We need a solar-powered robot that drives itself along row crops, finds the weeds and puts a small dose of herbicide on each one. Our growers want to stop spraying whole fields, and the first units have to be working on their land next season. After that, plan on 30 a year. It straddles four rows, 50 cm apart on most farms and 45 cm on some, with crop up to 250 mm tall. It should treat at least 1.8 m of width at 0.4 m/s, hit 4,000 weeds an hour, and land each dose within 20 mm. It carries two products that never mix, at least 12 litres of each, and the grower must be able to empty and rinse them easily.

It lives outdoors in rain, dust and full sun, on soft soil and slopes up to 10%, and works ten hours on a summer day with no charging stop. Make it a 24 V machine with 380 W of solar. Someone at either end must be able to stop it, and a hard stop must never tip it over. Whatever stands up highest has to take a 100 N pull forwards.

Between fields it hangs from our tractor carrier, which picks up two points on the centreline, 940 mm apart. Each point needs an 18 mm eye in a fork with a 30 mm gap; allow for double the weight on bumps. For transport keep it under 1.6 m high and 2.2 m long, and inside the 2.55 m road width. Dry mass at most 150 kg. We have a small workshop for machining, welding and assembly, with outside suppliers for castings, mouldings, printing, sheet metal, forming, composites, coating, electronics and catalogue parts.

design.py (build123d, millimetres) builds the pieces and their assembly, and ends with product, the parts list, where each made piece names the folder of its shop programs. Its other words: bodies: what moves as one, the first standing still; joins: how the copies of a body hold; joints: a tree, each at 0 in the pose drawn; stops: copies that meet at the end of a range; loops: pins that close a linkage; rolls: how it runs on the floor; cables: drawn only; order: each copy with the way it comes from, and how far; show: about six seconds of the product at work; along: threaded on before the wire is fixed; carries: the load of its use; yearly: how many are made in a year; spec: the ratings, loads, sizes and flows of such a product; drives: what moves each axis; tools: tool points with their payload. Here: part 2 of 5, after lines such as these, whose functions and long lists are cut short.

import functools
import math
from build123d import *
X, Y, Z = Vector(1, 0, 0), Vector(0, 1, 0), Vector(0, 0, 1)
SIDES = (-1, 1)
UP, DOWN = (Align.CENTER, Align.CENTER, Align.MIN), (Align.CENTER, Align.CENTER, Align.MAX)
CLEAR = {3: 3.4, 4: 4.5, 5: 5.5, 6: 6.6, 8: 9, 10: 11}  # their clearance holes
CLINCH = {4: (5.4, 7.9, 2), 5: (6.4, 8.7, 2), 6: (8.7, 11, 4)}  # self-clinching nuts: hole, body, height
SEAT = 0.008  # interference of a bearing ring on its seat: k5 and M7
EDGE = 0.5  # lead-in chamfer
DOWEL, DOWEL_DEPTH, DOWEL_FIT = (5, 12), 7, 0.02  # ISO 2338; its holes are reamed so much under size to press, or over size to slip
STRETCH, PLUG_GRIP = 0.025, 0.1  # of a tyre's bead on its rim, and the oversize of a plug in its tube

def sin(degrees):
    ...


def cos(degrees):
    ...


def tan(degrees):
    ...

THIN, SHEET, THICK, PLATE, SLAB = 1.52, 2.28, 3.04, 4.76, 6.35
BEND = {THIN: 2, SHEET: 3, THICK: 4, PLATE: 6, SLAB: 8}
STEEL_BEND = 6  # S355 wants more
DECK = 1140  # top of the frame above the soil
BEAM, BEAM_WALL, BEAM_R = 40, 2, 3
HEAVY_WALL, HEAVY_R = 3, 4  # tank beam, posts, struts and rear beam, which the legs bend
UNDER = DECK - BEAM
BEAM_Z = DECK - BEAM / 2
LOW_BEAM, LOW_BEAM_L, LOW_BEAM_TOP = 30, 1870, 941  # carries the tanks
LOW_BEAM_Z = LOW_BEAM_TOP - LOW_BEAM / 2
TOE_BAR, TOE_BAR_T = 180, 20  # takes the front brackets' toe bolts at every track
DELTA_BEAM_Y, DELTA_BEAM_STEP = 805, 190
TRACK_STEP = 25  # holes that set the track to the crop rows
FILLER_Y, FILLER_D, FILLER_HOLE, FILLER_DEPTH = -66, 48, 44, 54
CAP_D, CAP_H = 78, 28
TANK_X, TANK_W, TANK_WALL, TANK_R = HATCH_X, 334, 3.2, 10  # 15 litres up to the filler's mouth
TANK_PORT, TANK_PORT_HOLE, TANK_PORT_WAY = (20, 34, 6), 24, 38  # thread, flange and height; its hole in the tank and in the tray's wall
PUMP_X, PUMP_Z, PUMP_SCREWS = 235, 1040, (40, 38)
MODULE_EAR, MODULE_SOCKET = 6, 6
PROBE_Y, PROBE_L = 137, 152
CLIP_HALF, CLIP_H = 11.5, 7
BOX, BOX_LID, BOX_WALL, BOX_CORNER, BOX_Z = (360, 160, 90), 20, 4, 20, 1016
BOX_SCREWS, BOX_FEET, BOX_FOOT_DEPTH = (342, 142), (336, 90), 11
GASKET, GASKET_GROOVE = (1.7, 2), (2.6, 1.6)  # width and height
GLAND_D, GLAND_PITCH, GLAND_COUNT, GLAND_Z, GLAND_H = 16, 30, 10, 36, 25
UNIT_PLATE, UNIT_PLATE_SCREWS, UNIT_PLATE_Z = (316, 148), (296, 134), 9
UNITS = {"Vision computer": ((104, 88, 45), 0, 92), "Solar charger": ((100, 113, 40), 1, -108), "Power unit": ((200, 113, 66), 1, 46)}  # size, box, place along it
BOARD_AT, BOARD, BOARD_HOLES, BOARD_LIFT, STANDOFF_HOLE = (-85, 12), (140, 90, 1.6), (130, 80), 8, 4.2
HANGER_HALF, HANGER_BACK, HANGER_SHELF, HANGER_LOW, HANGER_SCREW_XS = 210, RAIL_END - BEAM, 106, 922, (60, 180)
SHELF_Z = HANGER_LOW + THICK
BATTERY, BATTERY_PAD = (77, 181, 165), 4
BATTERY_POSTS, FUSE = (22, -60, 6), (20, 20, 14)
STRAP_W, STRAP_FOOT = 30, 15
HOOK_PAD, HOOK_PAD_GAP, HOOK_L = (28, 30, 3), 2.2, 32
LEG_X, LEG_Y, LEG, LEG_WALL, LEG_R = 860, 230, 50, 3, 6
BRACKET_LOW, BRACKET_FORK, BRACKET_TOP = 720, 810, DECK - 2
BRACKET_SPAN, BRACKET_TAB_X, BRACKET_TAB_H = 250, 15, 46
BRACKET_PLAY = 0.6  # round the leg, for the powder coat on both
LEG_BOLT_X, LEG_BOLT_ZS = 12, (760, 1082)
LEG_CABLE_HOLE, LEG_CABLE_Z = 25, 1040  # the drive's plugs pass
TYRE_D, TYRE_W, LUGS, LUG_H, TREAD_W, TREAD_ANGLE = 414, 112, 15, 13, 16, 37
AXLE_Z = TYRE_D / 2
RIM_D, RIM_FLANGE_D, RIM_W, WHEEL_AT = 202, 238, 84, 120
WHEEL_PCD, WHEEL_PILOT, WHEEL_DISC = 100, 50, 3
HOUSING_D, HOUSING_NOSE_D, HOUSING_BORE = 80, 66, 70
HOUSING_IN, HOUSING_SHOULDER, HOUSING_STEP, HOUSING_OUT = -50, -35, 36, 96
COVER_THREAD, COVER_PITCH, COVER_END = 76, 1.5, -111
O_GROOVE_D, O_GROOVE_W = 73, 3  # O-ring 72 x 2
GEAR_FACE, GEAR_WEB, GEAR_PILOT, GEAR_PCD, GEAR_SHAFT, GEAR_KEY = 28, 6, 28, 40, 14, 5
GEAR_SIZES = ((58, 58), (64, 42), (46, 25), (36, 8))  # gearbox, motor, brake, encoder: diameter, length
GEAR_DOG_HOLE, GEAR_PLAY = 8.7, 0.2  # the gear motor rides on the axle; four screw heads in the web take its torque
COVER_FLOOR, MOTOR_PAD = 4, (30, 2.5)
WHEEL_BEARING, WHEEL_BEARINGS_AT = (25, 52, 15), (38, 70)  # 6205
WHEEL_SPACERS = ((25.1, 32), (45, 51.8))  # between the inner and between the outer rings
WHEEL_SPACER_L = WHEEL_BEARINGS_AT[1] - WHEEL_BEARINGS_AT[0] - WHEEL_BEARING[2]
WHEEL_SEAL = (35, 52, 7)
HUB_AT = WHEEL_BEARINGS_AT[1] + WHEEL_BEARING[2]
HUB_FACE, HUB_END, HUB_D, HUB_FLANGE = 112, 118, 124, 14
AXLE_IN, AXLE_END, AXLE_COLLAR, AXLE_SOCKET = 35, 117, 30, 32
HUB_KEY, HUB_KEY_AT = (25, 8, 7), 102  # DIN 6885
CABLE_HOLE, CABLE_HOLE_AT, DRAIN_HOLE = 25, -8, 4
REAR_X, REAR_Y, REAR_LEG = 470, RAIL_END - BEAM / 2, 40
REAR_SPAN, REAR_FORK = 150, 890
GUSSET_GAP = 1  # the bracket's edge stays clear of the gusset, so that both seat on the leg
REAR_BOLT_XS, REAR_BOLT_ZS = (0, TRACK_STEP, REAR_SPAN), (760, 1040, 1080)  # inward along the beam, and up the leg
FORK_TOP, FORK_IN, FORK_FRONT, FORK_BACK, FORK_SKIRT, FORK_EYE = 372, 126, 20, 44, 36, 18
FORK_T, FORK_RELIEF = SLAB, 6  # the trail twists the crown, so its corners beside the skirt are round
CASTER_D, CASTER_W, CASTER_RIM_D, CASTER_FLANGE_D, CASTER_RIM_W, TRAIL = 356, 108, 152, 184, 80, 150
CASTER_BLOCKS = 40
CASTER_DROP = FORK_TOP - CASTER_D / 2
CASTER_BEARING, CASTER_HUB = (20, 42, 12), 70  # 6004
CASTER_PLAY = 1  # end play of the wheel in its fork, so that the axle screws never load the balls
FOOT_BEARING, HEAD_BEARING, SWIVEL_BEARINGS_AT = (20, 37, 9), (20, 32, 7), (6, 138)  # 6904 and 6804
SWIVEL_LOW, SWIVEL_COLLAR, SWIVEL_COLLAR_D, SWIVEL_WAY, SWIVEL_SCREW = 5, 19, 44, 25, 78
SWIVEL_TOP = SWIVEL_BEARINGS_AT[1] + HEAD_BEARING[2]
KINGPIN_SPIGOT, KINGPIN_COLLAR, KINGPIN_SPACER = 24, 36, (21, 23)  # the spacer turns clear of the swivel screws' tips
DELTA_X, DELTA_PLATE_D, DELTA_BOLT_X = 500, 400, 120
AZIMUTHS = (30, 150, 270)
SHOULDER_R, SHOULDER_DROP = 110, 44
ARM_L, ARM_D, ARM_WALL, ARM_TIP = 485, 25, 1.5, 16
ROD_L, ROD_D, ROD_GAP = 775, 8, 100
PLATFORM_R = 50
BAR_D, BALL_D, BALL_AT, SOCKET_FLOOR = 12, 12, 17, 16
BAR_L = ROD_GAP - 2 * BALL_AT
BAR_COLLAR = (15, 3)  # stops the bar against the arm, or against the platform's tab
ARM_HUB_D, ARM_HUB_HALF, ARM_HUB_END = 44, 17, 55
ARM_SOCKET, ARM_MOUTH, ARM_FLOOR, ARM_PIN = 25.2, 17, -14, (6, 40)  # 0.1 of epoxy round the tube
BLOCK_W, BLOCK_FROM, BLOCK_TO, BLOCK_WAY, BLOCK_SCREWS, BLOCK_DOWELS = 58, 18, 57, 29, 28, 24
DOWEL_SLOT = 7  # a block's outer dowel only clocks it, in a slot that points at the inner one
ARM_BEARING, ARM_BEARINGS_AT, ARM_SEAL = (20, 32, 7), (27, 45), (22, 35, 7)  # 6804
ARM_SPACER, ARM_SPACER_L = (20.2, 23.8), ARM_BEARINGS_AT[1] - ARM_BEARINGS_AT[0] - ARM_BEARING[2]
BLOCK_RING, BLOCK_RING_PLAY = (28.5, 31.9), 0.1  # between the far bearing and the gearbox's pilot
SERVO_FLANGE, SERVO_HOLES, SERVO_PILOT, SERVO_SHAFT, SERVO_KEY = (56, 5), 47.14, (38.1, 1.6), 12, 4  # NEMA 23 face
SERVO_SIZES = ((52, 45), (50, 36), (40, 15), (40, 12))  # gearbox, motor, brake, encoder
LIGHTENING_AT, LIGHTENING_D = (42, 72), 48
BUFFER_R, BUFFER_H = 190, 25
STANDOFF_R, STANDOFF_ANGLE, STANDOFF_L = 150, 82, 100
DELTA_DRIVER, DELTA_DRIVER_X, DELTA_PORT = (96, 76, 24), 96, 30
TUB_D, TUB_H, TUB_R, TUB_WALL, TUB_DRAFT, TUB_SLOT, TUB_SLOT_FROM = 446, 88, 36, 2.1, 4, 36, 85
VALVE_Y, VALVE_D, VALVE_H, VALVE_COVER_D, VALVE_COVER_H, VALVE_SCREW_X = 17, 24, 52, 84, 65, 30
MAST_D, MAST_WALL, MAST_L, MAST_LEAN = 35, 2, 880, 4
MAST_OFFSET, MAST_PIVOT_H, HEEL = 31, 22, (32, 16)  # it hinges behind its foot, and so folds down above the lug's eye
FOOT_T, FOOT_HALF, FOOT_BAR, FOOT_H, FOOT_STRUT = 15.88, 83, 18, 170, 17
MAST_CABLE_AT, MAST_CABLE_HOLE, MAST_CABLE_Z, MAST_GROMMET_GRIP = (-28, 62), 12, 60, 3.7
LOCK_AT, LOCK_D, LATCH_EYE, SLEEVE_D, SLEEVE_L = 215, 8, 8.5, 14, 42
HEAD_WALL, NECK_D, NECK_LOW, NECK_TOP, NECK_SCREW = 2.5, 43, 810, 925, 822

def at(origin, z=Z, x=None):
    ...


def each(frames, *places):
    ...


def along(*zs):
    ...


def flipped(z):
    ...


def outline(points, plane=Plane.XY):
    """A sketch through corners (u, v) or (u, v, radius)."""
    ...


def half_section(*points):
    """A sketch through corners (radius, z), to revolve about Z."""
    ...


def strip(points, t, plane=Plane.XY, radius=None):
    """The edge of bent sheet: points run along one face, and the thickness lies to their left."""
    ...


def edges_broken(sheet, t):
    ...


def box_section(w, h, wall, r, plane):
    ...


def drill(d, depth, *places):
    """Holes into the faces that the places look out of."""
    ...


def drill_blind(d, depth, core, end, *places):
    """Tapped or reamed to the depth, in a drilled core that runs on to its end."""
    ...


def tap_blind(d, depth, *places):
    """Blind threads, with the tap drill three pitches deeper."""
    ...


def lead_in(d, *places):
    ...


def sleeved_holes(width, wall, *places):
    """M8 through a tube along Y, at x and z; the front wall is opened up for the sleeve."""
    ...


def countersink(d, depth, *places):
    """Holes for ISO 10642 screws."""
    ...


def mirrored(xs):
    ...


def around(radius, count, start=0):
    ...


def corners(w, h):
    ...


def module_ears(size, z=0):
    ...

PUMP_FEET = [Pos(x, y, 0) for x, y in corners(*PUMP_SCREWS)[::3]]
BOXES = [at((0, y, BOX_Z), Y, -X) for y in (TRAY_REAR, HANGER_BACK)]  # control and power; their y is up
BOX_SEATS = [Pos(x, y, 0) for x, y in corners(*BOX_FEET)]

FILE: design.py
BATTERIES = [Pos(s * (BATTERY[1] + 1) / 2, HANGER_BACK - THICK - BATTERY_PAD - BATTERY[0] / 2, SHELF_Z) * Rot(0, 0, -90 * s) for s in SIDES]
BATTERY_STRAPS = [battery * place for s, battery in zip(SIDES, BATTERIES) for place in (Rot(0, 0, 90 - 90 * s) * Pos(BATTERY[0] / 2, 0, 0), Rot(0, 0, 90) * Pos(BATTERY[1] / 2, 0, 0))]
STRAP_SEATS = each(BATTERY_STRAPS, Pos(THIN + STRAP_FOOT - 7, 0, 0))
HANGER_NUTS = [at((x, HANGER_BACK, BEAM_Z), -Y) for x in mirrored(HANGER_SCREW_XS)]


def hanger_sheet():
    """Hangs from the rear beam, where its load steadies the robot: the power box behind it, the batteries on its shelf."""
    with BuildPart() as hanger:
        extrude(strip([(HANGER_BACK - HANGER_SHELF, HANGER_LOW), (HANGER_BACK, HANGER_LOW), (HANGER_BACK, DECK - HEAVY_R)], THICK, Plane.YZ), amount=HANGER_HALF, both=True)
        drill(CLEAR[5], THICK, *each(HANGER_NUTS, *along(THICK)))
        drill(CLEAR[6], THICK, *each(BOXES[1:], *BOX_SEATS))
        drill(CLINCH[4][0], THICK, *STRAP_SEATS)
    return hanger.part


def make_hanger():
    return edges_broken(hanger_sheet(), THICK)


def make_battery_strap():
    """One hooks over the front of a battery and one over its outer end, at x = 0; the slot sets it to the battery."""
    toe, high = THIN + STRAP_FOOT, BATTERY[2] + HOOK_PAD_GAP
    with BuildPart() as strap:
        extrude(strip([(-HOOK_L, high), (0, high), (0, 0), (toe, 0)], THIN, Plane.XZ), amount=STRAP_W / 2, both=True)
        with BuildSketch():
            with Locations((toe - 7, 0)):
                SlotOverall(CLEAR[4] + 2, CLEAR[4])
        extrude(amount=THIN, mode=Mode.SUBTRACT)
    return strap.part


BOX_RIM = BOX[2] - BOX_LID
BOX_PORTS = [at(((k - (GLAND_COUNT - 1) / 2) * GLAND_PITCH, -BOX[1] / 2, GLAND_Z), -Y, X) for k in range(GLAND_COUNT)]
BOX_VENT = at((BOX[0] / 2, 0, GLAND_Z), X)
AERIAL_PORT = 5
BOARD_POSTS = [Pos(BOARD_AT[0] + x, BOARD_AT[1] + y, UNIT_PLATE_Z) for x, y in corners(*BOARD_HOLES)]


def box_room(z, grow=0):
    """The inside of a box, which leaves its corners to the lid's screws."""
    with BuildSketch(Plane.XY.offset(z)) as room:
        Rectangle(BOX[0] - 2 * (BOX_WALL - grow), BOX[1] - 2 * (BOX_WALL - grow))
        with Locations(*corners(*BOX[:2])):
            RectangleRounded(2 * (BOX_CORNER - grow), 2 * (BOX_CORNER - grow), 8 - grow, mode=Mode.SUBTRACT)
    return room.sketch


def box_band(width, high):
    """A band along the middle of the rim, standing on it."""
    with BuildPart() as band:
        extrude(box_room(BOX_RIM, (BOX_WALL + width) / 2), amount=high)
        extrude(box_room(BOX_RIM, (BOX_WALL - width) / 2), amount=high, mode=Mode.SUBTRACT)
    return band.part


def make_box():
    with BuildPart() as box:
        with BuildSketch():
            RectangleRounded(*BOX[:2], 8)
        extrude(amount=BOX_RIM)
        extrude(box_room(BOX_WALL), amount=BOX_RIM, mode=Mode.SUBTRACT)
        with Locations(*corners(*UNIT_PLATE_SCREWS)):
            Cylinder(5, UNIT_PLATE_Z, align=UP)
        with Locations(*BOX_SEATS):
            Cylinder(7, BOX_FOOT_DEPTH + 3, align=UP)
        drill(4, 7, *[at((x, y, UNIT_PLATE_Z)) for x, y in corners(*UNIT_PLATE_SCREWS)])
        drill(6, BOX_FOOT_DEPTH, *each(BOX_SEATS, flipped(0)))
        drill(6, 14, *[at((x, y, BOX_RIM)) for x, y in corners(*BOX_SCREWS)])
        drill(GLAND_D, BOX_WALL, *BOX_PORTS, BOX_VENT)
    return box.part


def make_box_lid():
    with BuildPart() as lid:
        with BuildSketch(Plane.XY.offset(BOX_RIM)):
            RectangleRounded(*BOX[:2], 8)
        extrude(amount=BOX_LID)
        extrude(box_room(BOX_RIM), amount=BOX_LID - 3, mode=Mode.SUBTRACT)
        add(box_band(*GASKET_GROOVE), mode=Mode.SUBTRACT)
        drill(CLEAR[6], BOX_LID, *[at((x, y, BOX[2])) for x, y in corners(*BOX_SCREWS)])
    return lid.part


def make_box_gasket():
    return box_band(*GASKET)


def make_gland():
    with BuildPart() as gland:
        revolve(half_section((5.1, -8), (GLAND_D / 2, -8), (GLAND_D / 2, 0), (7.6, 0), (7.6, 5.5), (10.6, 5.5), (10.6, 19), (7.6, GLAND_H), (5.1, GLAND_H)), Axis.Z)
        extrude(hexagon(19), amount=3.5)
        drill(10.2, GLAND_H, at((0, 0, GLAND_H)))
    return gland.part


def make_box_stub(d, high):
    """A vent or an aerial, screwed into the wall of a box."""
    with BuildPart() as stub:
        revolve(half_section((0, -8), (GLAND_D / 2, -8), (GLAND_D / 2, 0), (9.4, 0), (9.4, 4), (d / 2, high, 3), (0, high)), Axis.Z)
        extrude(hexagon(19), amount=3.5)
    return stub.part


def unit_ears(name):
    size, _, x = UNITS[name]
    return [Pos(x, s * (size[1] / 2 + MODULE_EAR), UNIT_PLATE_Z + SHEET) for s in SIDES]


def make_unit_plate():
    """The mounting plate of either box."""
    with BuildPart() as plate:
        with BuildSketch(Plane.XY.offset(UNIT_PLATE_Z)):
            RectangleRounded(*UNIT_PLATE, 4)
            with Locations(*corners(*UNIT_PLATE_SCREWS)):
                Circle(CLEAR[4] / 2, mode=Mode.SUBTRACT)
        extrude(amount=SHEET)
        drill(CLINCH[4][0], SHEET, *[ear for name in UNITS for ear in unit_ears(name)])
        drill(STANDOFF_HOLE, SHEET, *each(BOARD_POSTS, *along(SHEET)))
    return plate.part


def make_unit(w, d, h):
    """A cased unit with two ears and cooling ribs; its row of plug-in terminals faces the glands."""
    with BuildPart() as unit:
        Box(w, d, h, align=UP)
        Box(16, d + 4 * MODULE_EAR, 2, align=UP)
        with Locations(*[(k * w / 8, 0, h) for k in range(-3, 4)]):
            Box(3, d, 3, align=DOWN, mode=Mode.SUBTRACT)
        with Locations((0, -d / 2, GLAND_Z - UNIT_PLATE_Z - SHEET)):
            Box(w - 2, 2, 14)
        drill(CLEAR[4], 2, *[at((0, s * (d / 2 + MODULE_EAR), 2)) for s in SIDES])
    return unit.part


def make_controller_board():
    with BuildPart() as board:
        with BuildSketch():
            Rectangle(*BOARD[:2])
            with Locations(*corners(*BOARD_HOLES)):
                Circle(1.6, mode=Mode.SUBTRACT)
        extrude(amount=BOARD[2])
    return board.part


def make_module(w, d, h):
    """A potted unit with two ears, cooling ribs and a row of sealed sockets on top."""
    with BuildPart() as module:
        Box(w, d, h, align=UP)
        Box(w + 4 * MODULE_EAR, 16, 2, align=UP)
        with Locations(*[(k * w / 6, 0, h) for k in range(-2, 3)]):
            Box(3, d, 3, align=DOWN, mode=Mode.SUBTRACT)
        with Locations((0, 0, h - 3)):
            Box(w - 6, 20, MODULE_SOCKET + 3, align=UP)
        drill(CLEAR[4], 2, *module_ears((w, d), 2))
    return module.part


def make_battery():
    with BuildPart() as battery:
        Box(*BATTERY, align=UP)
        fillet(battery.edges().filter_by(Axis.Y).group_by(Axis.Z)[-1], 3)
        with Locations(*[(s * BATTERY_POSTS[0], BATTERY_POSTS[1], BATTERY[2]) for s in SIDES]):
            Cylinder(6, BATTERY_POSTS[2], align=UP)
        drill(5, 10, *[at((s * BATTERY_POSTS[0], BATTERY_POSTS[1], BATTERY[2] + BATTERY_POSTS[2])) for s in SIDES])  # M5
    return battery.part


def make_battery_terminal(high):
    """Screws onto a pole, under its insulating cap; the one on the plus pole holds the fuse."""
    with BuildPart() as terminal:
        Box(*FUSE[:2], high, align=UP)
        fillet(terminal.edges().filter_by(Axis.Z), 3)
        Cylinder(2.5, 8, align=DOWN)
    return terminal.part


def make_pad(length, wide, thick):
    """Stuck on by its face z = 0."""
    with BuildPart() as pad:
        Box(length, wide, thick, align=UP)
    return pad.part


def make_cable_clip():
    """A saddle over lines that run along Y."""
    side = [(CLIP_HALF, CLIP_H), (CLIP_HALF, 0), (CLIP_HALF + 9, 0), (CLIP_HALF + 9, 1.2), (CLIP_HALF + 1.2, 1.2), (CLIP_HALF + 1.2, CLIP_H + 1.2, 2)]
    with BuildPart() as clip:
        extrude(outline([*side, *[(-p[0], *p[1:]) for p in side[::-1]]], Plane.XZ), amount=7, both=True)
    return clip.part


def make_pump():
    with BuildPart() as pump:
        Box(PUMP_SCREWS[0] + 14, PUMP_SCREWS[1] + 14, 3, align=UP)
        Box(44, 14, 12, align=UP)
        with Locations((0, 0, 24)):
            Cylinder(14, 90, rotation=(0, 90, 0))
        with Locations(*[(s * 8, 0, 24) for s in SIDES]):
            Cylinder(5, 16, align=UP)  # outlets
        drill(CLEAR[4], 3, *each(PUMP_FEET, *along(3)))
    return pump.part


def make_strainer():
    """The strainer lies in the tank; outside is the coupling, which shuts when the hose is pulled."""
    r = TANK_PORT[0] / 2
    with BuildPart() as strainer:
        revolve(half_section((0, -45), (r - 2, -45), (r - 2, -9), (r, -9), (r, 0), (8, 0), (8, 30), (0, 30)), Axis.Z)
        extrude(hexagon(24), amount=12)
        drill(4, 75, at((0, 0, 30)))
        drill(6, 10, at((0, 0, 30)))
    return strainer.part


def make_level_switch():
    r = TANK_PORT[0] / 2
    with BuildPart() as switch:
        revolve(half_section((0, -55), (r - 2, -55), (r - 2, -9), (r, -9), (r, 0), (7, 0), (7, 30), (0, 30)), Axis.Z)
        extrude(hexagon(24), amount=12)
    return switch.part


def make_filler_neck():
    """Its origin is level with the brow."""
    r, spigot, foot = FILLER_D / 2, FILLER_HOLE / 2 - 0.05, -FILLER_DEPTH
    with BuildPart() as neck:
        revolve(half_section((spigot - 2, foot - TANK_WALL), (spigot, foot - TANK_WALL), (spigot, foot), (r + 5, foot), (r + 5, foot + 4), (r, foot + 4), (r, 8), (r + 1, 8), (r + 1, 26), (spigot - 2, 26)), Axis.Z)
    return neck.part


def make_tank_cap():
    r = FILLER_D / 2 + 1
    with BuildPart() as cap:
        revolve(half_section((r, 10), (CAP_D / 2 - 3, 10), (CAP_D / 2, 13), (CAP_D / 2, 10 + CAP_H, 5), (0, 10 + CAP_H), (0, 26), (r, 26)), Axis.Z)
        with Locations(*around(CAP_D / 2 + 5, 12)):
            Cylinder(7, 2 * CAP_H, align=UP, mode=Mode.SUBTRACT)
    return cap.part


def make_probe():
    with BuildPart() as probe:
        revolve(half_section((0, 10), (3, 10), (3, 0), (7, 0), (7, -4), (4, -4), (4, 28 - PROBE_L), (13, 24 - PROBE_L), (13, -PROBE_L, 4), (0, -PROBE_L)), Axis.Z)
    return probe.part


# ---------------------------------------------------------------- front legs and wheel drives

LEG_LOW = math.sqrt((HOUSING_D / 2) ** 2 - (LEG / 2) ** 2)  # where the leg's fishmouth ends, above the axle


def make_front_leg():
    """Its origin is on the axle; turned half round, it is the left-hand one."""
    with BuildPart() as leg:
        extrude(box_section(LEG, LEG, LEG_WALL, LEG_R, Plane.XY.offset(LEG_LOW + 1)), amount=UNDER - AXLE_Z - LEG_LOW - 1)
        Cylinder(HOUSING_D / 2, LEG + 2, rotation=(0, 90, 0), mode=Mode.SUBTRACT)
        sleeved_holes(LEG, LEG_WALL, *[(-LEG_BOLT_X, z - AXLE_Z) for z in LEG_BOLT_ZS])
        drill(LEG_CABLE_HOLE, LEG_WALL, at((-LEG / 2, 0, LEG_CABLE_Z - AXLE_Z), -X))  # motor cable
    return leg.part


def right_bracket_sheet():
    """Steel. Wraps the leg and braces it inward to the leg beam and forward to the tank beam. Its origin is on the soil, under the leg."""
    half, t, zone = LEG / 2, THICK, STEEL_BEND + THICK
    side, front = half + BRACKET_PLAY / 2, -half - BRACKET_PLAY
    flat, toe, foot = side - STEEL_BEND - 2, LOW_BEAM + TOE_BAR_T - LEG_Y, front - zone - 2
    low, high = LOW_BEAM_Z - BRACKET_TAB_H / 2, LOW_BEAM_Z + BRACKET_TAB_H / 2
    wrap = [(0, half), (side, half), (side, front)]
    with BuildPart() as bracket:
        extrude(strip([*wrap, (0, front), (0, foot - 10)], t, Plane.XY.offset(BRACKET_LOW), STEEL_BEND), amount=BRACKET_FORK - BRACKET_LOW, dir=Z)
        extrude(strip([*wrap, (zone + 2, front)], t, Plane.XY.offset(BRACKET_FORK), STEEL_BEND), amount=UNDER - 2 - BRACKET_FORK, dir=Z)
        extrude(outline([(flat, BRACKET_LOW), (flat, BRACKET_TOP, 6), (-half, BRACKET_TOP, 6), (-half, BRACKET_FORK - 30, 8), (-BRACKET_SPAN + 22, BRACKET_TOP - 25, 20),
                         (-BRACKET_SPAN + 14, BRACKET_TOP, 6), (-BRACKET_SPAN - 28, BRACKET_TOP, 8), (-half - 22, BRACKET_LOW, 15)], Plane.XZ.offset(-half)), amount=t, dir=Y)
        extrude(outline([(foot, BRACKET_LOW), (foot, BRACKET_FORK), (foot - 14, UNDER - 2, 6), (foot - 62, UNDER - 2, 6), (foot - 40, BRACKET_FORK - 45, 12), (toe + 34, high, 15),
                         (toe + zone + 2, high), (toe + zone + 2, low), (foot - 72, BRACKET_LOW, 25)], Plane.YZ), amount=t, dir=X)
        extrude(strip([(-BRACKET_TAB_X - 14, toe), (t, toe), (t, toe + zone + 6)], t, Plane.XY.offset(low), STEEL_BEND), amount=BRACKET_TAB_H, dir=Z)
        drill(CLEAR[8], t, *[at((x, half + t, BEAM_Z), Y) for x in (0, -BRACKET_SPAN)], *[at((-LEG_BOLT_X, half + t, z), Y) for z in LEG_BOLT_ZS], at((-BRACKET_TAB_X, toe + t, LOW_BEAM_Z), Y))
    return bracket.part


def left_bracket_sheet():
    with BuildPart() as bracket:
        add(right_bracket_sheet())
        mirror(about=Plane.YZ, mode=Mode.REPLACE)
    return bracket.part


def make_right_bracket():
    return edges_broken(right_bracket_sheet(), THICK)


def make_left_bracket():
    return edges_broken(left_bracket_sheet(), THICK)


CIRCLIP_GROOVE = (55, 2.15)  # DIN 472 52 x 2


def make_drive_housing():
    """Along Z, with +Y up."""
    seat, web, groove = (WHEEL_BEARING[1] - SEAT) / 2, GEAR_FACE + GEAR_WEB, HOUSING_SHOULDER - O_GROOVE_W
    pilot = (GEAR_PILOT + GEAR_PLAY) / 2
    with BuildPart() as housing:
        revolve(half_section(
            (HOUSING_BORE / 2, HOUSING_IN), (COVER_THREAD / 2 - 1, HOUSING_IN), (COVER_THREAD / 2, HOUSING_IN + 1), (COVER_THREAD / 2, groove), (O_GROOVE_D / 2, groove),
            (O_GROOVE_D / 2, HOUSING_SHOULDER), (HOUSING_D / 2, HOUSING_SHOULDER), (HOUSING_D / 2, HOUSING_STEP), (HOUSING_NOSE_D / 2, HOUSING_STEP + 7),
            (HOUSING_NOSE_D / 2, HOUSING_OUT - 1), (HOUSING_NOSE_D / 2 - 1, HOUSING_OUT), (seat + 1, HOUSING_OUT), (seat, HOUSING_OUT - 1),
            (seat, HUB_AT + CIRCLIP_GROOVE[1]), (CIRCLIP_GROOVE[0] / 2, HUB_AT + CIRCLIP_GROOVE[1]), (CIRCLIP_GROOVE[0] / 2, HUB_AT), (seat, HUB_AT),
            (seat, WHEEL_BEARINGS_AT[0]), (seat - 1.4, WHEEL_BEARINGS_AT[0]), (seat - 1.4, web), (pilot, web), (pilot, GEAR_FACE + EDGE), (pilot + EDGE, GEAR_FACE), (HOUSING_BORE / 2, GEAR_FACE)), Axis.Z)
        drill(GEAR_DOG_HOLE, GEAR_WEB, *[at((x, y, web)) for x, y in around(GEAR_PCD / 2, 4, 45)])
        drill(CABLE_HOLE, 10, at((0, HOUSING_D / 2, CABLE_HOLE_AT), Y))
        drill(DRAIN_HOLE, 10, at((0, -HOUSING_D / 2, CABLE_HOLE_AT), -Y))
    return housing.part


def make_motor_cover():
    """Screws onto the housing; its mouth squeezes the O-ring, and a pad on its floor holds the gear motor home."""
    major, minor = COVER_THREAD / 2, COVER_THREAD / 2 - 0.8
    with BuildPart() as cover:
        revolve(half_section((0, COVER_END), (HOUSING_D / 2 - 4, COVER_END), (HOUSING_D / 2, COVER_END + 4), (HOUSING_D / 2, HOUSING_SHOULDER), (major + 0.6, HOUSING_SHOULDER),
                             (major + 0.1, HOUSING_SHOULDER - EDGE), (major + 0.1, HOUSING_SHOULDER - 4), (major, HOUSING_SHOULDER - 4), (major, HOUSING_IN - 3), (minor, HOUSING_IN - 3),
                             (minor, COVER_END + COVER_FLOOR), (0, COVER_END + COVER_FLOOR)), Axis.Z)
    return cover.part


def make_wheel_axle():
    r, seat_end = WHEEL_BEARING[0] / 2, HUB_AT + 1
    with BuildPart() as axle:
        revolve(half_section((0, AXLE_IN), (AXLE_COLLAR / 2 - EDGE, AXLE_IN), (AXLE_COLLAR / 2, AXLE_IN + EDGE), (AXLE_COLLAR / 2, WHEEL_BEARINGS_AT[0]), (r + SEAT / 2, WHEEL_BEARINGS_AT[0]),
                             (r + SEAT / 2, seat_end), (r - 0.02, seat_end + 1), (r - 0.02, AXLE_END - 1), (r - 1, AXLE_END), (0, AXLE_END)), Axis.Z)
        drill(GEAR_SHAFT, AXLE_SOCKET, at((0, 0, AXLE_IN), -Z))
        lead_in(GEAR_SHAFT, at((0, 0, AXLE_IN), -Z))
        with Locations((0, 0, AXLE_IN)):
            Box(GEAR_SHAFT / 2 + 2.3, GEAR_KEY, AXLE_SOCKET - 5, align=(Align.MIN, Align.CENTER, Align.MIN), mode=Mode.SUBTRACT)
        tap_blind(8, 18, at((0, 0, AXLE_END)))
        with BuildSketch(Plane((r - 4, 0, HUB_KEY_AT), x_dir=Z, z_dir=X)):
            SlotOverall(*HUB_KEY[:2])
        extrude(amount=5, mode=Mode.SUBTRACT)
    return axle.part


def make_inner_spacer():
    return make_ring(*WHEEL_SPACERS[0], WHEEL_SPACER_L)


def make_outer_spacer():
    return make_ring(*WHEEL_SPACERS[1], WHEEL_SPACER_L)


def make_wheel_hub():
    """The seal runs on its neck, close behind the flange, which throws mud off and takes four M10 on a 100 circle."""
    bore, neck = WHEEL_BEARING[0] / 2, WHEEL_SEAL[0] / 2
    with BuildPart() as hub:
        revolve(half_section((bore + EDGE, HUB_AT), (neck - 1.5, HUB_AT), (neck, HUB_AT + 2.5), (neck, HUB_FACE - HUB_FLANGE),
                             (HUB_D / 2 - 1, HUB_FACE - HUB_FLANGE), (HUB_D / 2, HUB_FACE - HUB_FLANGE + 1), (HUB_D / 2, HUB_FACE - 1), (HUB_D / 2 - 1, HUB_FACE), (WHEEL_PILOT / 2 - 0.1, HUB_FACE),
                             (WHEEL_PILOT / 2 - 0.1, HUB_END - 1), (WHEEL_PILOT / 2 - 1.1, HUB_END), (bore, HUB_END), (bore, HUB_AT + EDGE)), Axis.Z)
        with Locations((0, 0, HUB_AT)):
            Box(bore + 3.3, HUB_KEY[1], HUB_END - HUB_AT, align=(Align.MIN, Align.CENTER, Align.MIN), mode=Mode.SUBTRACT)
        drill(10, HUB_FLANGE, *[at((x, y, HUB_FACE)) for x, y in around(WHEEL_PCD / 2, 4, 45)])
    return hub.part


def make_can(d, length, top):
    """A closed round unit that hangs below z = top."""
    with BuildPart() as can:
        revolve(half_section((0, top), (d / 2, top), (d / 2, top - length + 1), (d / 2 - 1, top - length), (0, top - length)), Axis.Z)
    return can.part


def make_stage(sizes, index, start=0):
    return make_can(*sizes[index], -start - sum(length for _, length in sizes[:index]))


def output_room(d):
    """The room in a gearbox for its planet carrier and shaft."""
    with BuildPart() as room:
        revolve(half_section((0, -12.05), (d + 0.05, -12.05), (d + 0.05, -5.95), (d / 2 + 0.05, -5.95), (d / 2 + 0.05, 5), (0, 5)), Axis.Z)
    return room.part


def make_wheel_gearbox():
    with BuildPart() as gearbox:
        add(make_stage(GEAR_SIZES, 0))
        Cylinder(GEAR_PILOT / 2 - 0.02, 4, align=UP)
        add(output_room(GEAR_SHAFT), mode=Mode.SUBTRACT)
        drill(5, 10, *[at((x, y, 0)) for x, y in around(GEAR_PCD / 2, 4, 45)])
    return gearbox.part


def make_output_shaft(d, length, key, key_from, key_to):
    """A gearbox's output, with its parallel key along +x."""
    with BuildPart() as shaft:
        revolve(half_section((0, -12), (d, -12), (d, -6), (d / 2, -6), (d / 2, 6), (d / 2 - 0.01, 6.5), (d / 2 - 0.01, length - EDGE), (d / 2 - EDGE, length), (0, length)), Axis.Z)
        with BuildSketch(Plane((0, 0, (key_from + key_to) / 2), x_dir=Z, z_dir=X)):
            SlotOverall(key_to - key_from, key - 0.02)
        extrude(amount=d / 2 + 0.4 * key)
    return shaft.part


def make_drive_rim():
    seat, flange, half, disc, t = RIM_D / 2, RIM_FLANGE_D / 2, RIM_W / 2, HUB_FACE - WHEEL_AT, WHEEL_DISC
    with BuildPart() as rim:
        revolve(half_section((flange, half), (flange, half - t), (seat + 8, half - 6), (seat, half - 8), (seat, 14), (seat - 12, 8), (seat - 12, -8), (seat, -14), (seat, 8 - half), (seat + 8, 6 - half),
                             (flange, t - half), (flange, -half), (seat + 6, t - half), (seat - t, 6 - half), (seat - t, -15), (seat - 15, -11), (seat - 34, disc), (WHEEL_PILOT / 2, disc),
                             (WHEEL_PILOT / 2, disc + t), (seat - 35, disc + t), (seat - 15, -7), (seat - 15, 10), (seat - 9, 13), (seat - 9, 22), (seat - t, 25), (seat - t, half - 6), (seat + 6, half - t)), Axis.Z)
        with Locations(at((0, 13 - seat, 4), (0, 1, 1))):
            Cylinder(4, 28, align=UP)  # the inner tube's valve
        drill(CLEAR[10], t, *[at((x, y, disc + t)) for x, y in around(WHEEL_PCD / 2, 4, 45)])
    return rim.part


def tyre_section(d, w, seat, flange, half, wall):
    """A carcass on its rim: beads stretched over their seats and blown against the flanges, round shoulders."""
    bead, belly, crown = seat / (1 + STRETCH), flange + 34, 0.33 * w
    side = [(bead, half - 8), (seat + 8, half - 6), (flange, half - 3), (belly - 8, w / 2, 40), (d / 2, w / 2, crown)]
    inside = [(d / 2 - wall, w / 2 - wall, crown - wall), (belly - 7, w / 2 - wall, 40 - wall), (bead, half - 8 - wall)]
    flip = lambda points: [(p[0], -p[1], *p[2:]) for p in points[::-1]]
    return half_section(*side, *flip(side), *flip(inside), *inside)


def make_drive_tyre():
    """Two rows of slanted lugs, half a pitch apart; each is a bar that runs from the crown down over the shoulder."""
    half, root = TYRE_W / 2, AXLE_Z - LUG_H - 3
    side = [(AXLE_Z - 42, half - 8), (AXLE_Z - 42, half), (AXLE_Z - 15, half), (AXLE_Z - 6, half - 9), (AXLE_Z, 22), (AXLE_Z - 2, -4), (root - 2, -4), (root, 22), (root - 8, 39)]
    lean = tan(TREAD_ANGLE)
    with BuildPart() as lug:
        extrude(outline([(r, (z - 22) / cos(TREAD_ANGLE)) for r, z in side], Plane((0, 0, 22), x_dir=X, z_dir=(0, -1, lean))), amount=TREAD_W / 2, dir=Y, both=True)
    with BuildPart() as tyre:
        revolve(tyre_section(TYRE_D - 2 * LUG_H, TYRE_W - 6, RIM_D / 2, RIM_FLANGE_D / 2, RIM_W / 2, 7), Axis.Z)
        rows = (lug.part, lug.part.mirror(Plane.XY))
        add([Rot(0, 0, 360 * (k + row / 2) / LUGS + 6) * rows[row] for k in range(LUGS) for row in (0, 1)])
    return tyre.part


# ---------------------------------------------------------------- rear legs and casters


def make_rear_leg():
    """Its origin is level with the top of the fork."""
    with BuildPart() as leg:
        extrude(box_section(REAR_LEG, REAR_LEG, BEAM_WALL, HEAVY_R, Plane.XY.offset(SWIVEL_COLLAR)), amount=UNDER - FORK_TOP - SWIVEL_COLLAR)
        sleeved_holes(REAR_LEG, BEAM_WALL, *[(0, z - FORK_TOP) for z in REAR_BOLT_ZS])
        drill(CLEAR[6], REAR_LEG, at((0, REAR_LEG / 2, SWIVEL_SCREW), Y))
    return leg.part


def rear_flange(side):
    """The forked plate on one face of a rear leg: one prong goes up the leg, the other inward to the rear beam."""
    half = REAR_LEG / 2
    edge = half - BEND[THICK] - 2 if side > 0 else half + THICK
    head = -TRACK_STEP - 14
    with BuildPart() as flange:
        extrude(outline([(edge, BRACKET_LOW), (edge, BRACKET_TOP, 6), (head, BRACKET_TOP, 6), (head, UNDER, 10), (-half + 2, UNDER - 30, 20), (-half + 2, BRACKET_FORK - 50, 5),
                         (-REAR_SPAN + 22, BRACKET_TOP, 6), (-REAR_SPAN - 26, BRACKET_TOP, 8), (-half - 32, BRACKET_LOW, 18)], Plane.XZ.offset(-side * half)), amount=THICK, dir=Y * side)
        drill(CLEAR[8], THICK, *[at((x, side * (half + THICK), z), Y * side) for x, z in [(-x, BEAM_Z) for x in REAR_BOLT_XS] + [(0, z) for z in REAR_BOLT_ZS]])
    return flange.part


def rear_bracket_sheet():
    """Wraps two faces of the leg, and the gusset closes the third: two pieces"""
    half, t = REAR_LEG / 2, THICK
    flat, edge = half - BEND[t] - 2, GUSSET_GAP - half
    with BuildPart() as bracket:
        add(rear_flange(1))
        extrude(strip([(flat - 4, half), (half, half), (half, edge)], t, Plane.XY.offset(BRACKET_LOW)), amount=REAR_FORK - BRACKET_LOW, dir=Z)
        extrude(outline([(edge, REAR_FORK), (flat, REAR_FORK), (flat, UNDER - 2, 5), (edge, UNDER - 2, 5)], Plane.YZ.offset(half)), amount=t, dir=X)
    return bracket.part


def make_rear_bracket():
    return edges_broken(rear_bracket_sheet(), THICK)


def make_rear_gusset():
    return edges_broken(rear_flange(-1), THICK)


def make_swivel_housing():
    """Its collar, under the leg, holds the larger bearing; the other stands far up inside the leg."""
    foot, head, body = (FOOT_BEARING[1] - SEAT) / 2, (HEAD_BEARING[1] - SEAT) / 2, REAR_LEG / 2 - BEAM_WALL - 0.15
    lower, upper, collar, way = SWIVEL_BEARINGS_AT[0] + FOOT_BEARING[2], SWIVEL_BEARINGS_AT[1], SWIVEL_COLLAR_D / 2, SWIVEL_WAY / 2
    with BuildPart() as housing:
        revolve(half_section((foot + EDGE, SWIVEL_LOW), (collar - 1, SWIVEL_LOW), (collar, SWIVEL_LOW + 1), (collar, SWIVEL_COLLAR), (body, SWIVEL_COLLAR), (body, SWIVEL_TOP - EDGE),
                             (body - EDGE, SWIVEL_TOP), (head + EDGE, SWIVEL_TOP), (head, SWIVEL_TOP - EDGE), (head, upper), (way, upper), (way, lower + 2), (way + 2, lower),
                             (foot, lower), (foot, SWIVEL_LOW + EDGE)), Axis.Z)
        drill(6, REAR_LEG, at((0, REAR_LEG / 2, SWIVEL_SCREW), Y))  # M6
    return housing.part


def make_kingpin():
    """It slips into both bearings, whose inner rings turn with the load; the groove is for a circlip DIN 471 20 x 1.2."""
    r, spigot, collar = FOOT_BEARING[0] / 2 - 0.01, KINGPIN_SPIGOT / 2 - 0.1, KINGPIN_COLLAR / 2
    with BuildPart() as pin:
        revolve(half_section((0, -FORK_T - 5), (spigot - 1, -FORK_T - 5), (spigot, -FORK_T - 4), (spigot, 0), (collar, 0), (collar, 3), (r + 2.5, 3), (r + 2.5, SWIVEL_BEARINGS_AT[0]), (r, SWIVEL_BEARINGS_AT[0]),
                             (r, SWIVEL_TOP), (9.5, SWIVEL_TOP), (9.5, SWIVEL_TOP + 1.3), (r, SWIVEL_TOP + 1.3), (r, SWIVEL_TOP + 3.5), (r - EDGE, SWIVEL_TOP + 4), (0, SWIVEL_TOP + 4)), Axis.Z)
    return pin.part


def make_kingpin_spacer():
    """Between the inner rings, a little short so that it never loads the balls."""
    return make_ring(*KINGPIN_SPACER, SWIVEL_BEARINGS_AT[1] - SWIVEL_BEARINGS_AT[0] - FOOT_BEARING[2] - 0.3)


def make_fork():
    half, zone = FORK_IN / 2 + FORK_T, BEND[FORK_T] + FORK_T + 1
    neck, front = half - zone - FORK_RELIEF, FORK_FRONT + FORK_RELIEF + zone
    skirt = [(neck, -zone), (FORK_IN / 2, -zone - FORK_RELIEF), (FORK_IN / 2, -FORK_SKIRT)]
    with BuildPart() as fork:
        extrude(strip([(half, -zone - 2), (half, 0), (-half, 0), (-half, -zone - 2)], FORK_T, Plane.XZ.offset(FORK_FRONT)), amount=FORK_FRONT + FORK_BACK, dir=Y)
        extrude(strip([(0, 0), (-front, 0), (-front, -zone)], FORK_T, Plane.YZ), amount=neck, both=True)
        fillet([fork.edges().filter_by(Axis.Z).sort_by_distance((s * neck, -FORK_FRONT, 0))[0] for s in SIDES], FORK_RELIEF)
        extrude(outline(skirt + [(-x, z) for x, z in skirt[::-1]], Plane.XZ.offset(front)), amount=FORK_T, dir=Y)
        for s in SIDES:
            extrude(outline([(-FORK_FRONT, -zone), (FORK_BACK, -zone), (FORK_BACK + 14, -zone - 14), (TRAIL + 30, -CASTER_DROP - 3, FORK_EYE - 3), (TRAIL - 2, -CASTER_DROP - 28, FORK_EYE - 3), (-FORK_FRONT, -FORK_SKIRT, 15)],
                            Plane.YZ.offset(s * half)), amount=FORK_T, dir=X * -s)
        drill(KINGPIN_SPIGOT, FORK_T, at((0, 0, 0)))
        drill(CLEAR[8], 2 * half, at((half, TRAIL, -CASTER_DROP), X))
    return fork.part

def make_caster_axle():
    r, half = CASTER_BEARING[0] / 2 - 0.01, FORK_IN / 2
    with BuildPart() as axle:
        revolve(half_section((0, -half), (r - EDGE, -half), (r, EDGE - half), (r, half - EDGE), (r - EDGE, half), (0, half)), Axis.Z)
        tap_blind(8, 18, *[at((0, 0, s * half), Z * s) for s in SIDES])
    return axle.part


def make_caster_spacer():
    with BuildPart() as spacer:
        with BuildSketch():
            Circle(12.5)
            Circle(10.5, mode=Mode.SUBTRACT)
        extrude(amount=(FORK_IN - CASTER_HUB - CASTER_PLAY) / 2)
    return spacer.part


def make_caster_rim():
    seat, flange, half, hub, bearing = CASTER_RIM_D / 2, CASTER_FLANGE_D / 2, CASTER_RIM_W / 2, CASTER_HUB / 2, CASTER_BEARING[1] / 2 - 0.02
    side = [(bearing - 3, hub - CASTER_BEARING[2]), (bearing, hub - CASTER_BEARING[2]), (bearing, hub), (bearing + 5, hub), (bearing + 7, 18), (seat - 8, 18), (seat - 4, half - 6), (seat + 6, half - 2),
            (flange, half), (flange, half - 3), (seat + 8, half - 6), (seat, half - 8)]
    with BuildPart() as rim:
        revolve(half_section(*side, *[(r, -z) for r, z in side[::-1]]), Axis.Z)
        drill(15, CASTER_RIM_W, *[at((x, y, half)) for x, y in around(seat - 20, 16)])
    return rim.part


def make_caster_tyre():
    """Grooves round it and across it leave a tread of blocks."""
    crown, half = CASTER_D / 2, CASTER_W / 2
    side = [(crown - 2.5, half - 2.5, 0.33 * CASTER_W - 2.5), (crown - 40, half - 2.5), (crown - 40, half + 1), (crown + 1, half + 1)]
    with BuildPart() as groove:
        extrude(half_section(*side, *[(p[0], -p[1], *p[2:]) for p in side[::-1]]), amount=2, both=True)
    with BuildPart() as tyre:
        revolve(tyre_section(CASTER_D, CASTER_W, CASTER_RIM_D / 2, CASTER_FLANGE_D / 2, CASTER_RIM_W / 2, 8), Axis.Z)
        for z, floor in ((8, 3), (22, 4), (35, 9)):
            for s in SIDES:
                revolve(half_section((CASTER_D / 2 - floor, s * z - 1.5), (CASTER_D / 2 + 1, s * z - 1.5), (CASTER_D / 2 + 1, s * z + 1.5), (CASTER_D / 2 - floor, s * z + 1.5)), Axis.Z, mode=Mode.SUBTRACT)
        add([Rot(0, 0, 360 * (k + 0.5) / CASTER_BLOCKS) * groove.part for k in range(CASTER_BLOCKS)], mode=Mode.SUBTRACT)
    return tyre.part


# ---------------------------------------------------------------- delta arms


def on_plate(radial, across):
    """A place beside each of the three arms, in the delta's own frame."""
    return [(radial * cos(a) - across * sin(a), radial * sin(a) + across * cos(a)) for a in AZIMUTHS]


BLOCK_MID = (BLOCK_FROM + BLOCK_TO) / 2
STANDOFFS = on_plate(STANDOFF_R * cos(STANDOFF_ANGLE), STANDOFF_R * sin(STANDOFF_ANGLE))
DRIVER_SCREWS = [(DELTA_DRIVER_X + s * (DELTA_DRIVER[0] / 2 + MODULE_EAR), 0) for s in SIDES]
BLOCK_SCREW_PLACES = [p for s in SIDES for p in on_plate(SHOULDER_R + s * BLOCK_SCREWS / 2, BLOCK_MID)]
DOWEL_HOLE_PLACES, DOWEL_SLOT_PLACES = (on_plate(SHOULDER_R, BLOCK_MID + s * BLOCK_DOWELS / 2) for s in SIDES)


def make_delta_plate():
    """Its top is z = 0."""
    with BuildPart() as plate:
        with BuildSketch():
            Circle(DELTA_PLATE_D / 2)
            Circle(DELTA_PORT / 2, mode=Mode.SUBTRACT)
            with Locations(*on_plate(*LIGHTENING_AT)):
                Circle(LIGHTENING_D / 2, mode=Mode.SUBTRACT)  # the servo cables pass here
        extrude(amount=-SLAB)
        countersink(6, SLAB, *[at((x, y, 0)) for x, y in BLOCK_SCREW_PLACES])
        drill(DOWEL[0] + DOWEL_FIT, SLAB, *[at((x, y, 0)) for x, y in DOWEL_HOLE_PLACES])
        with BuildSketch():
            with Locations(*[Pos(x, y) * Rot(0, 0, a + 90) for (x, y), a in zip(DOWEL_SLOT_PLACES, AZIMUTHS)]):
                SlotOverall(DOWEL_SLOT, DOWEL[0] + DOWEL_FIT)
        extrude(amount=-SLAB, mode=Mode.SUBTRACT)
        for d, places in ((6, corners(2 * DELTA_BOLT_X, DELTA_BEAM_STEP)), (5, STANDOFFS), (4, on_plate(BUFFER_R, 0) + DRIVER_SCREWS)):
            drill(d, SLAB, *[at((x, y, 0)) for x, y in places])  # all tapped
    return plate.part


def make_shoulder_block():
    """Along Z, with +Y down. Both bearings go in from the motor's side, up to the shoulder behind the seal, and the gearbox shuts them in."""
    mouth, back = at((0, 0, BLOCK_FROM), -Z), at((0, 0, BLOCK_TO))
    with BuildPart() as block:
        extrude(outline([(-BLOCK_W / 2, -SHOULDER_DROP), (BLOCK_W / 2, -SHOULDER_DROP), (BLOCK_W / 2, BLOCK_W / 2, 5), (-BLOCK_W / 2, BLOCK_W / 2, 5)], Plane.XY.offset(BLOCK_FROM)), amount=BLOCK_TO - BLOCK_FROM)
        drill(BLOCK_WAY, BLOCK_TO - BLOCK_FROM, mouth)
        drill(ARM_SEAL[1], ARM_SEAL[2], mouth)
        lead_in(ARM_SEAL[1], mouth)
        drill(ARM_BEARING[1] - SEAT, BLOCK_TO - ARM_BEARINGS_AT[0], back)
        drill(SERVO_PILOT[0], SERVO_PILOT[1] + EDGE, back)
        lead_in(SERVO_PILOT[0], back)
        lead_in(ARM_BEARING[1] - SEAT, back * Pos(0, 0, -SERVO_PILOT[1] - EDGE))
        tap_blind(4, 11, *[at((x, y, BLOCK_TO)) for x, y in corners(SERVO_HOLES, SERVO_HOLES)])
        tap_blind(6, 12, *[at((s * BLOCK_SCREWS / 2, -SHOULDER_DROP, BLOCK_MID), -Y) for s in SIDES])
        drill_blind(DOWEL[0] - DOWEL_FIT, DOWEL_DEPTH + 1, DOWEL[0] - 0.2, DOWEL_DEPTH + 2, *[at((0, -SHOULDER_DROP, BLOCK_MID + s * BLOCK_DOWELS / 2), -Y) for s in SIDES])
    return block.part


def make_arm_spacer():
    return make_ring(*ARM_SPACER, ARM_SPACER_L)


def make_block_ring():
    return make_ring(*BLOCK_RING, BLOCK_TO - SERVO_PILOT[1] - ARM_BEARINGS_AT[1] - ARM_BEARING[2] - BLOCK_RING_PLAY)


def make_arm_hub():
    """Along Z; the arm comes in along X, up to the floor of its socket, and a cross pin clocks it."""
    r, head, land, groove = (ARM_BEARING[0] + SEAT) / 2, ARM_HUB_D / 2, ARM_SEAL[0] / 2, ARM_BEARINGS_AT[1] + ARM_BEARING[2]
    mouth = at((ARM_MOUTH, 0, 0), X)
    with BuildPart() as hub:
        revolve(half_section((0, -ARM_HUB_HALF), (head - 1, -ARM_HUB_HALF), (head, 1 - ARM_HUB_HALF), (head, ARM_HUB_HALF - 1), (head - 1, ARM_HUB_HALF), (land, ARM_HUB_HALF), (land, ARM_BEARINGS_AT[0] - EDGE),
                             (land - 0.3, ARM_BEARINGS_AT[0]), (r, ARM_BEARINGS_AT[0]), (r, groove), (r - 0.5, groove), (r - 0.5, groove + 1.3), (r, groove + 1.3), (r, ARM_HUB_END - EDGE), (r - EDGE, ARM_HUB_END), (0, ARM_HUB_END)), Axis.Z)
        split(bisect_by=Plane(mouth), keep=Keep.BOTTOM)
        drill(ARM_SOCKET, ARM_MOUTH - ARM_FLOOR, mouth)
        lead_in(ARM_SOCKET, mouth)
        drill(ARM_PIN[0] - DOWEL_FIT, ARM_HUB_D, at((0, head, 0), Y))
        drill(SERVO_SHAFT, ARM_HUB_END, at((0, 0, ARM_HUB_END)))
        lead_in(SERVO_SHAFT, at((0, 0, ARM_HUB_END)))
        Box(SERVO_SHAFT / 2 + 1.8, SERVO_KEY, ARM_HUB_END, align=(Align.MIN, Align.CENTER, Align.MIN), mode=Mode.SUBTRACT)
    return hub.part


def make_upper_arm():
    """The holes for the hub's pin and for the elbow's bar are made in one jig."""
    with BuildPart() as arm:
        with BuildSketch(Plane.YZ.offset(ARM_FLOOR)):
            Circle(ARM_D / 2)
            Circle(ARM_D / 2 - ARM_WALL, mode=Mode.SUBTRACT)
        extrude(amount=ARM_L + ARM_TIP - ARM_FLOOR)
        drill(BAR_D + 0.1, ARM_D, at((ARM_L, 0, ARM_D / 2)))
        drill(ARM_PIN[0] + DOWEL_FIT, ARM_D, at((0, ARM_D / 2, 0), Y))
    return arm.part


def make_cross_bar():
    """Carries two ball studs, at the elbows and round the platforms."""
    r, half, collar, stop = BAR_D / 2, BAR_L / 2, BAR_COLLAR[0] / 2, ARM_D / 2
    with BuildPart() as bar:
        revolve(half_section((0, -half), (r - EDGE, -half), (r, EDGE - half), (r, stop), (collar, stop), (collar, stop + BAR_COLLAR[1]), (r, stop + BAR_COLLAR[1]), (r, half - EDGE), (r - EDGE, half), (0, half)), Axis.Z)
        tap_blind(5, 10, *[at((0, 0, s * half), Z * s) for s in SIDES])
    return bar.part


def make_platform():
    reach = PLATFORM_R - BAR_D / 2
    with BuildPart() as platform:
        with BuildSketch():
            Circle(VALVE_COVER_D / 2)
            with Locations(*[Rot(0, 0, a) * Pos(reach / 2, 0) for a in AZIMUTHS]):
                Rectangle(reach, ARM_D)  # a cross bar is welded to each tab
        extrude(amount=PLATE / 2, both=True)
        drill(8, PLATE, *[at((0, s * VALVE_Y, PLATE / 2)) for s in SIDES])  # M8
        drill(4, PLATE, *[at((s * VALVE_SCREW_X, 0, PLATE / 2)) for s in SIDES])  # M4
    return platform.part


def make_valve_cover():
    r, h = VALVE_COVER_D / 2, VALVE_COVER_H
    with BuildPart() as cover:
        revolve(half_section((r - 2, 0), (r, 0), (r, h, 6), (0, h), (0, h - 2), (r - 2, h - 2, 4)), Axis.Z)
        with Locations(*[(s * VALVE_SCREW_X, 0, 0) for s in SIDES]):
            Cylinder(4.5, h - 1, align=UP)
        drill(CLEAR[4], h, *[at((s * VALVE_SCREW_X, 0, h)) for s in SIDES])
        drill(13, 2, *[at((0, s * VALVE_Y, h)) for s in SIDES])
        drill(8, 2, at((17, 0, h)))  # valve cable
    return cover.part


def make_spray_valve():
    """Push-in port for 6/4 tube on top, nozzle under the M8 stem."""
    with BuildPart() as valve:
        revolve(half_section((0.4, -26), (2, -26), (3.2, -22), (3.2, -11), (4, -10), (4, 0), (VALVE_D / 2, 0), (VALVE_D / 2, VALVE_H, 2), (5.5, VALVE_H), (5.5, VALVE_H + 20), (3, VALVE_H + 20),
                             (3, VALVE_H + 6), (1, VALVE_H + 6), (1, -20)), Axis.Z)
    return valve.part


def tub_body(inset=0, past=0):
    """The delta's cover as a solid, its outer floor at z = 0."""
    rim = TUB_D / 2 - inset / cos(TUB_DRAFT)
    with BuildPart() as body:
        revolve(half_section((0, inset), (rim - (TUB_H - inset) * tan(TUB_DRAFT), inset, TUB_R - inset), (rim + past * tan(TUB_DRAFT), TUB_H + past), (0, TUB_H + past)), Axis.Z)
    return body.part


def make_delta_cover():
    with BuildPart() as cover:
        add(tub_body())
        add(tub_body(TUB_WALL, 5), mode=Mode.SUBTRACT)
        with BuildSketch():
            with Locations(*[Rot(0, 0, a) * Pos(TUB_SLOT_FROM + 100, 0) for a in AZIMUTHS]):
                SlotOverall(200, TUB_SLOT)
        extrude(amount=TUB_H, mode=Mode.SUBTRACT)
        drill(CLEAR[5], TUB_WALL, *[at((x, y, 0), -Z) for x, y in STANDOFFS])
    return cover.part


def make_servo_gearbox():
    with BuildPart() as gearbox:
        with BuildSketch():
            RectangleRounded(SERVO_FLANGE[0], SERVO_FLANGE[0], 4)
            with Locations(*corners(SERVO_HOLES, SERVO_HOLES)):
                Circle(CLEAR[4] / 2, mode=Mode.SUBTRACT)
        extrude(amount=-SERVO_FLANGE[1])
        add(make_stage(SERVO_SIZES, 0, SERVO_FLANGE[1]))
        Cylinder(SERVO_PILOT[0] / 2 - 0.02, SERVO_PILOT[1], align=UP)
        add(output_room(SERVO_SHAFT), mode=Mode.SUBTRACT)
    return gearbox.part


def make_ball_stud():
    with BuildPart() as stud:
        revolve(half_section((0, -8), (2.5, -8), (2.5, 0), (2.25, 3), (2.25, BALL_AT), (0, BALL_AT)), Axis.Z)
        with BuildSketch():
            RegularPolygon(4, 6, major_radius=False)
        extrude(amount=3)
        with Locations((0, 0, BALL_AT)):
            Sphere(BALL_D / 2)
    return stud.part


def make_ball_socket():
    """Snaps past the ball's equator; the rod is bonded into its shank, along +x."""
    with BuildPart() as socket:
        Sphere(BALL_D / 2 + 2.5, rotation=(0, 0, 180))
        split(bisect_by=Plane.XY.offset(-1.6), keep=Keep.TOP)
        revolve(outline([(5, 0), (5, 2.5), (SOCKET_FLOOR - 1, 5.5), (34, 5.5), (34, ROD_D / 2 + 0.03), (SOCKET_FLOOR, ROD_D / 2 + 0.03), (SOCKET_FLOOR, 0)]), Axis.X)
        Sphere(BALL_D / 2 + 0.03, rotation=(0, 0, 180), mode=Mode.SUBTRACT)
    return socket.part


def make_rod():
    with BuildPart() as rod:
        with BuildSketch(Plane.YZ.offset(SOCKET_FLOOR)):
            Circle(ROD_D / 2)
            Circle(ROD_D / 2 - 1, mode=Mode.SUBTRACT)
        extrude(amount=ROD_L - 2 * SOCKET_FLOOR)
    return rod.part


def make_arm_plug():
    r = ARM_D / 2 - ARM_WALL - 0.05
    with BuildPart() as plug:
        revolve(half_section((0, 0), (r - 1.5, 0), (r - 1.5, -8), (r, -8), (r, 0), (ARM_D / 2, 0), (ARM_D / 2, 3, 2), (0, 3)), Axis.Z)
    return plug.part


def make_tie(*circles):
    """A cable tie drawn round a rod or arm and the lines that run along it (along X): y, z and diameter of each."""
    with BuildPart() as tie:
        with BuildSketch(Plane.YZ):
            for grow, mode in ((1, Mode.ADD), (0, Mode.SUBTRACT)):
                with BuildSketch(mode=mode):
                    for y, z, d in circles:
                        with Locations((y, z)):
                            Circle(d / 2 + grow)
                    make_hull()
        extrude(amount=1.8, both=True)
    return tie.part


def make_buffer():
    with BuildPart() as buffer:
        revolve(half_section((0, -6), (2, -6), (2, 0), (8, 0), (6.5, BUFFER_H, 3), (0, BUFFER_H)), Axis.Z)
    return buffer.part


def make_standoff():
    with BuildPart() as standoff:
        with BuildSketch():
            RegularPolygon(4, 6, major_radius=False)
        extrude(amount=STANDOFF_L)
        Cylinder(2.5, 6, align=DOWN)
        drill(5, 12, at((0, 0, STANDOFF_L)))
    return standoff.part


# ---------------------------------------------------------------- mast


def make_mast():
    with BuildPart() as mast:
        with BuildSketch(Plane.XY.offset(FOOT_BAR / 2)):
            Circle(MAST_D / 2)
            Circle(MAST_D / 2 - MAST_WALL, mode=Mode.SUBTRACT)
        extrude(amount=MAST_L - FOOT_BAR / 2)
        drill(SLEEVE_D, MAST_D, at((MAST_D / 2, 0, LOCK_AT), X))
        drill(2.8, 4, at((0, MAST_D / 2, NECK_SCREW), Y))
        drill(MAST_CABLE_HOLE, 5, at((-MAST_D / 2, 0, MAST_CABLE_Z), -X))
    return mast.part


def make_mast_foot():
    """An A-frame, flat in XY, with its foot bar along X."""
    slot, bar = MAST_D / 2 + 0.1, FOOT_BAR / 2
    lean = (FOOT_HALF - slot - 5) / (FOOT_H - bar)
    side = [(FOOT_HALF, -bar), (FOOT_HALF, bar), (slot + 5, FOOT_H), (slot, FOOT_H), (slot, FOOT_H - (FOOT_STRUT - 5) / lean), (FOOT_HALF - FOOT_STRUT, bar, 2)]
    with BuildPart() as foot:
        extrude(outline([*side, *[(-p[0], *p[1:]) for p in side[::-1]]]), amount=FOOT_T / 2, both=True)
    return foot.part


HEEL_PIVOT = MAST_OFFSET - (FOOT_T + HEEL[0]) / 2
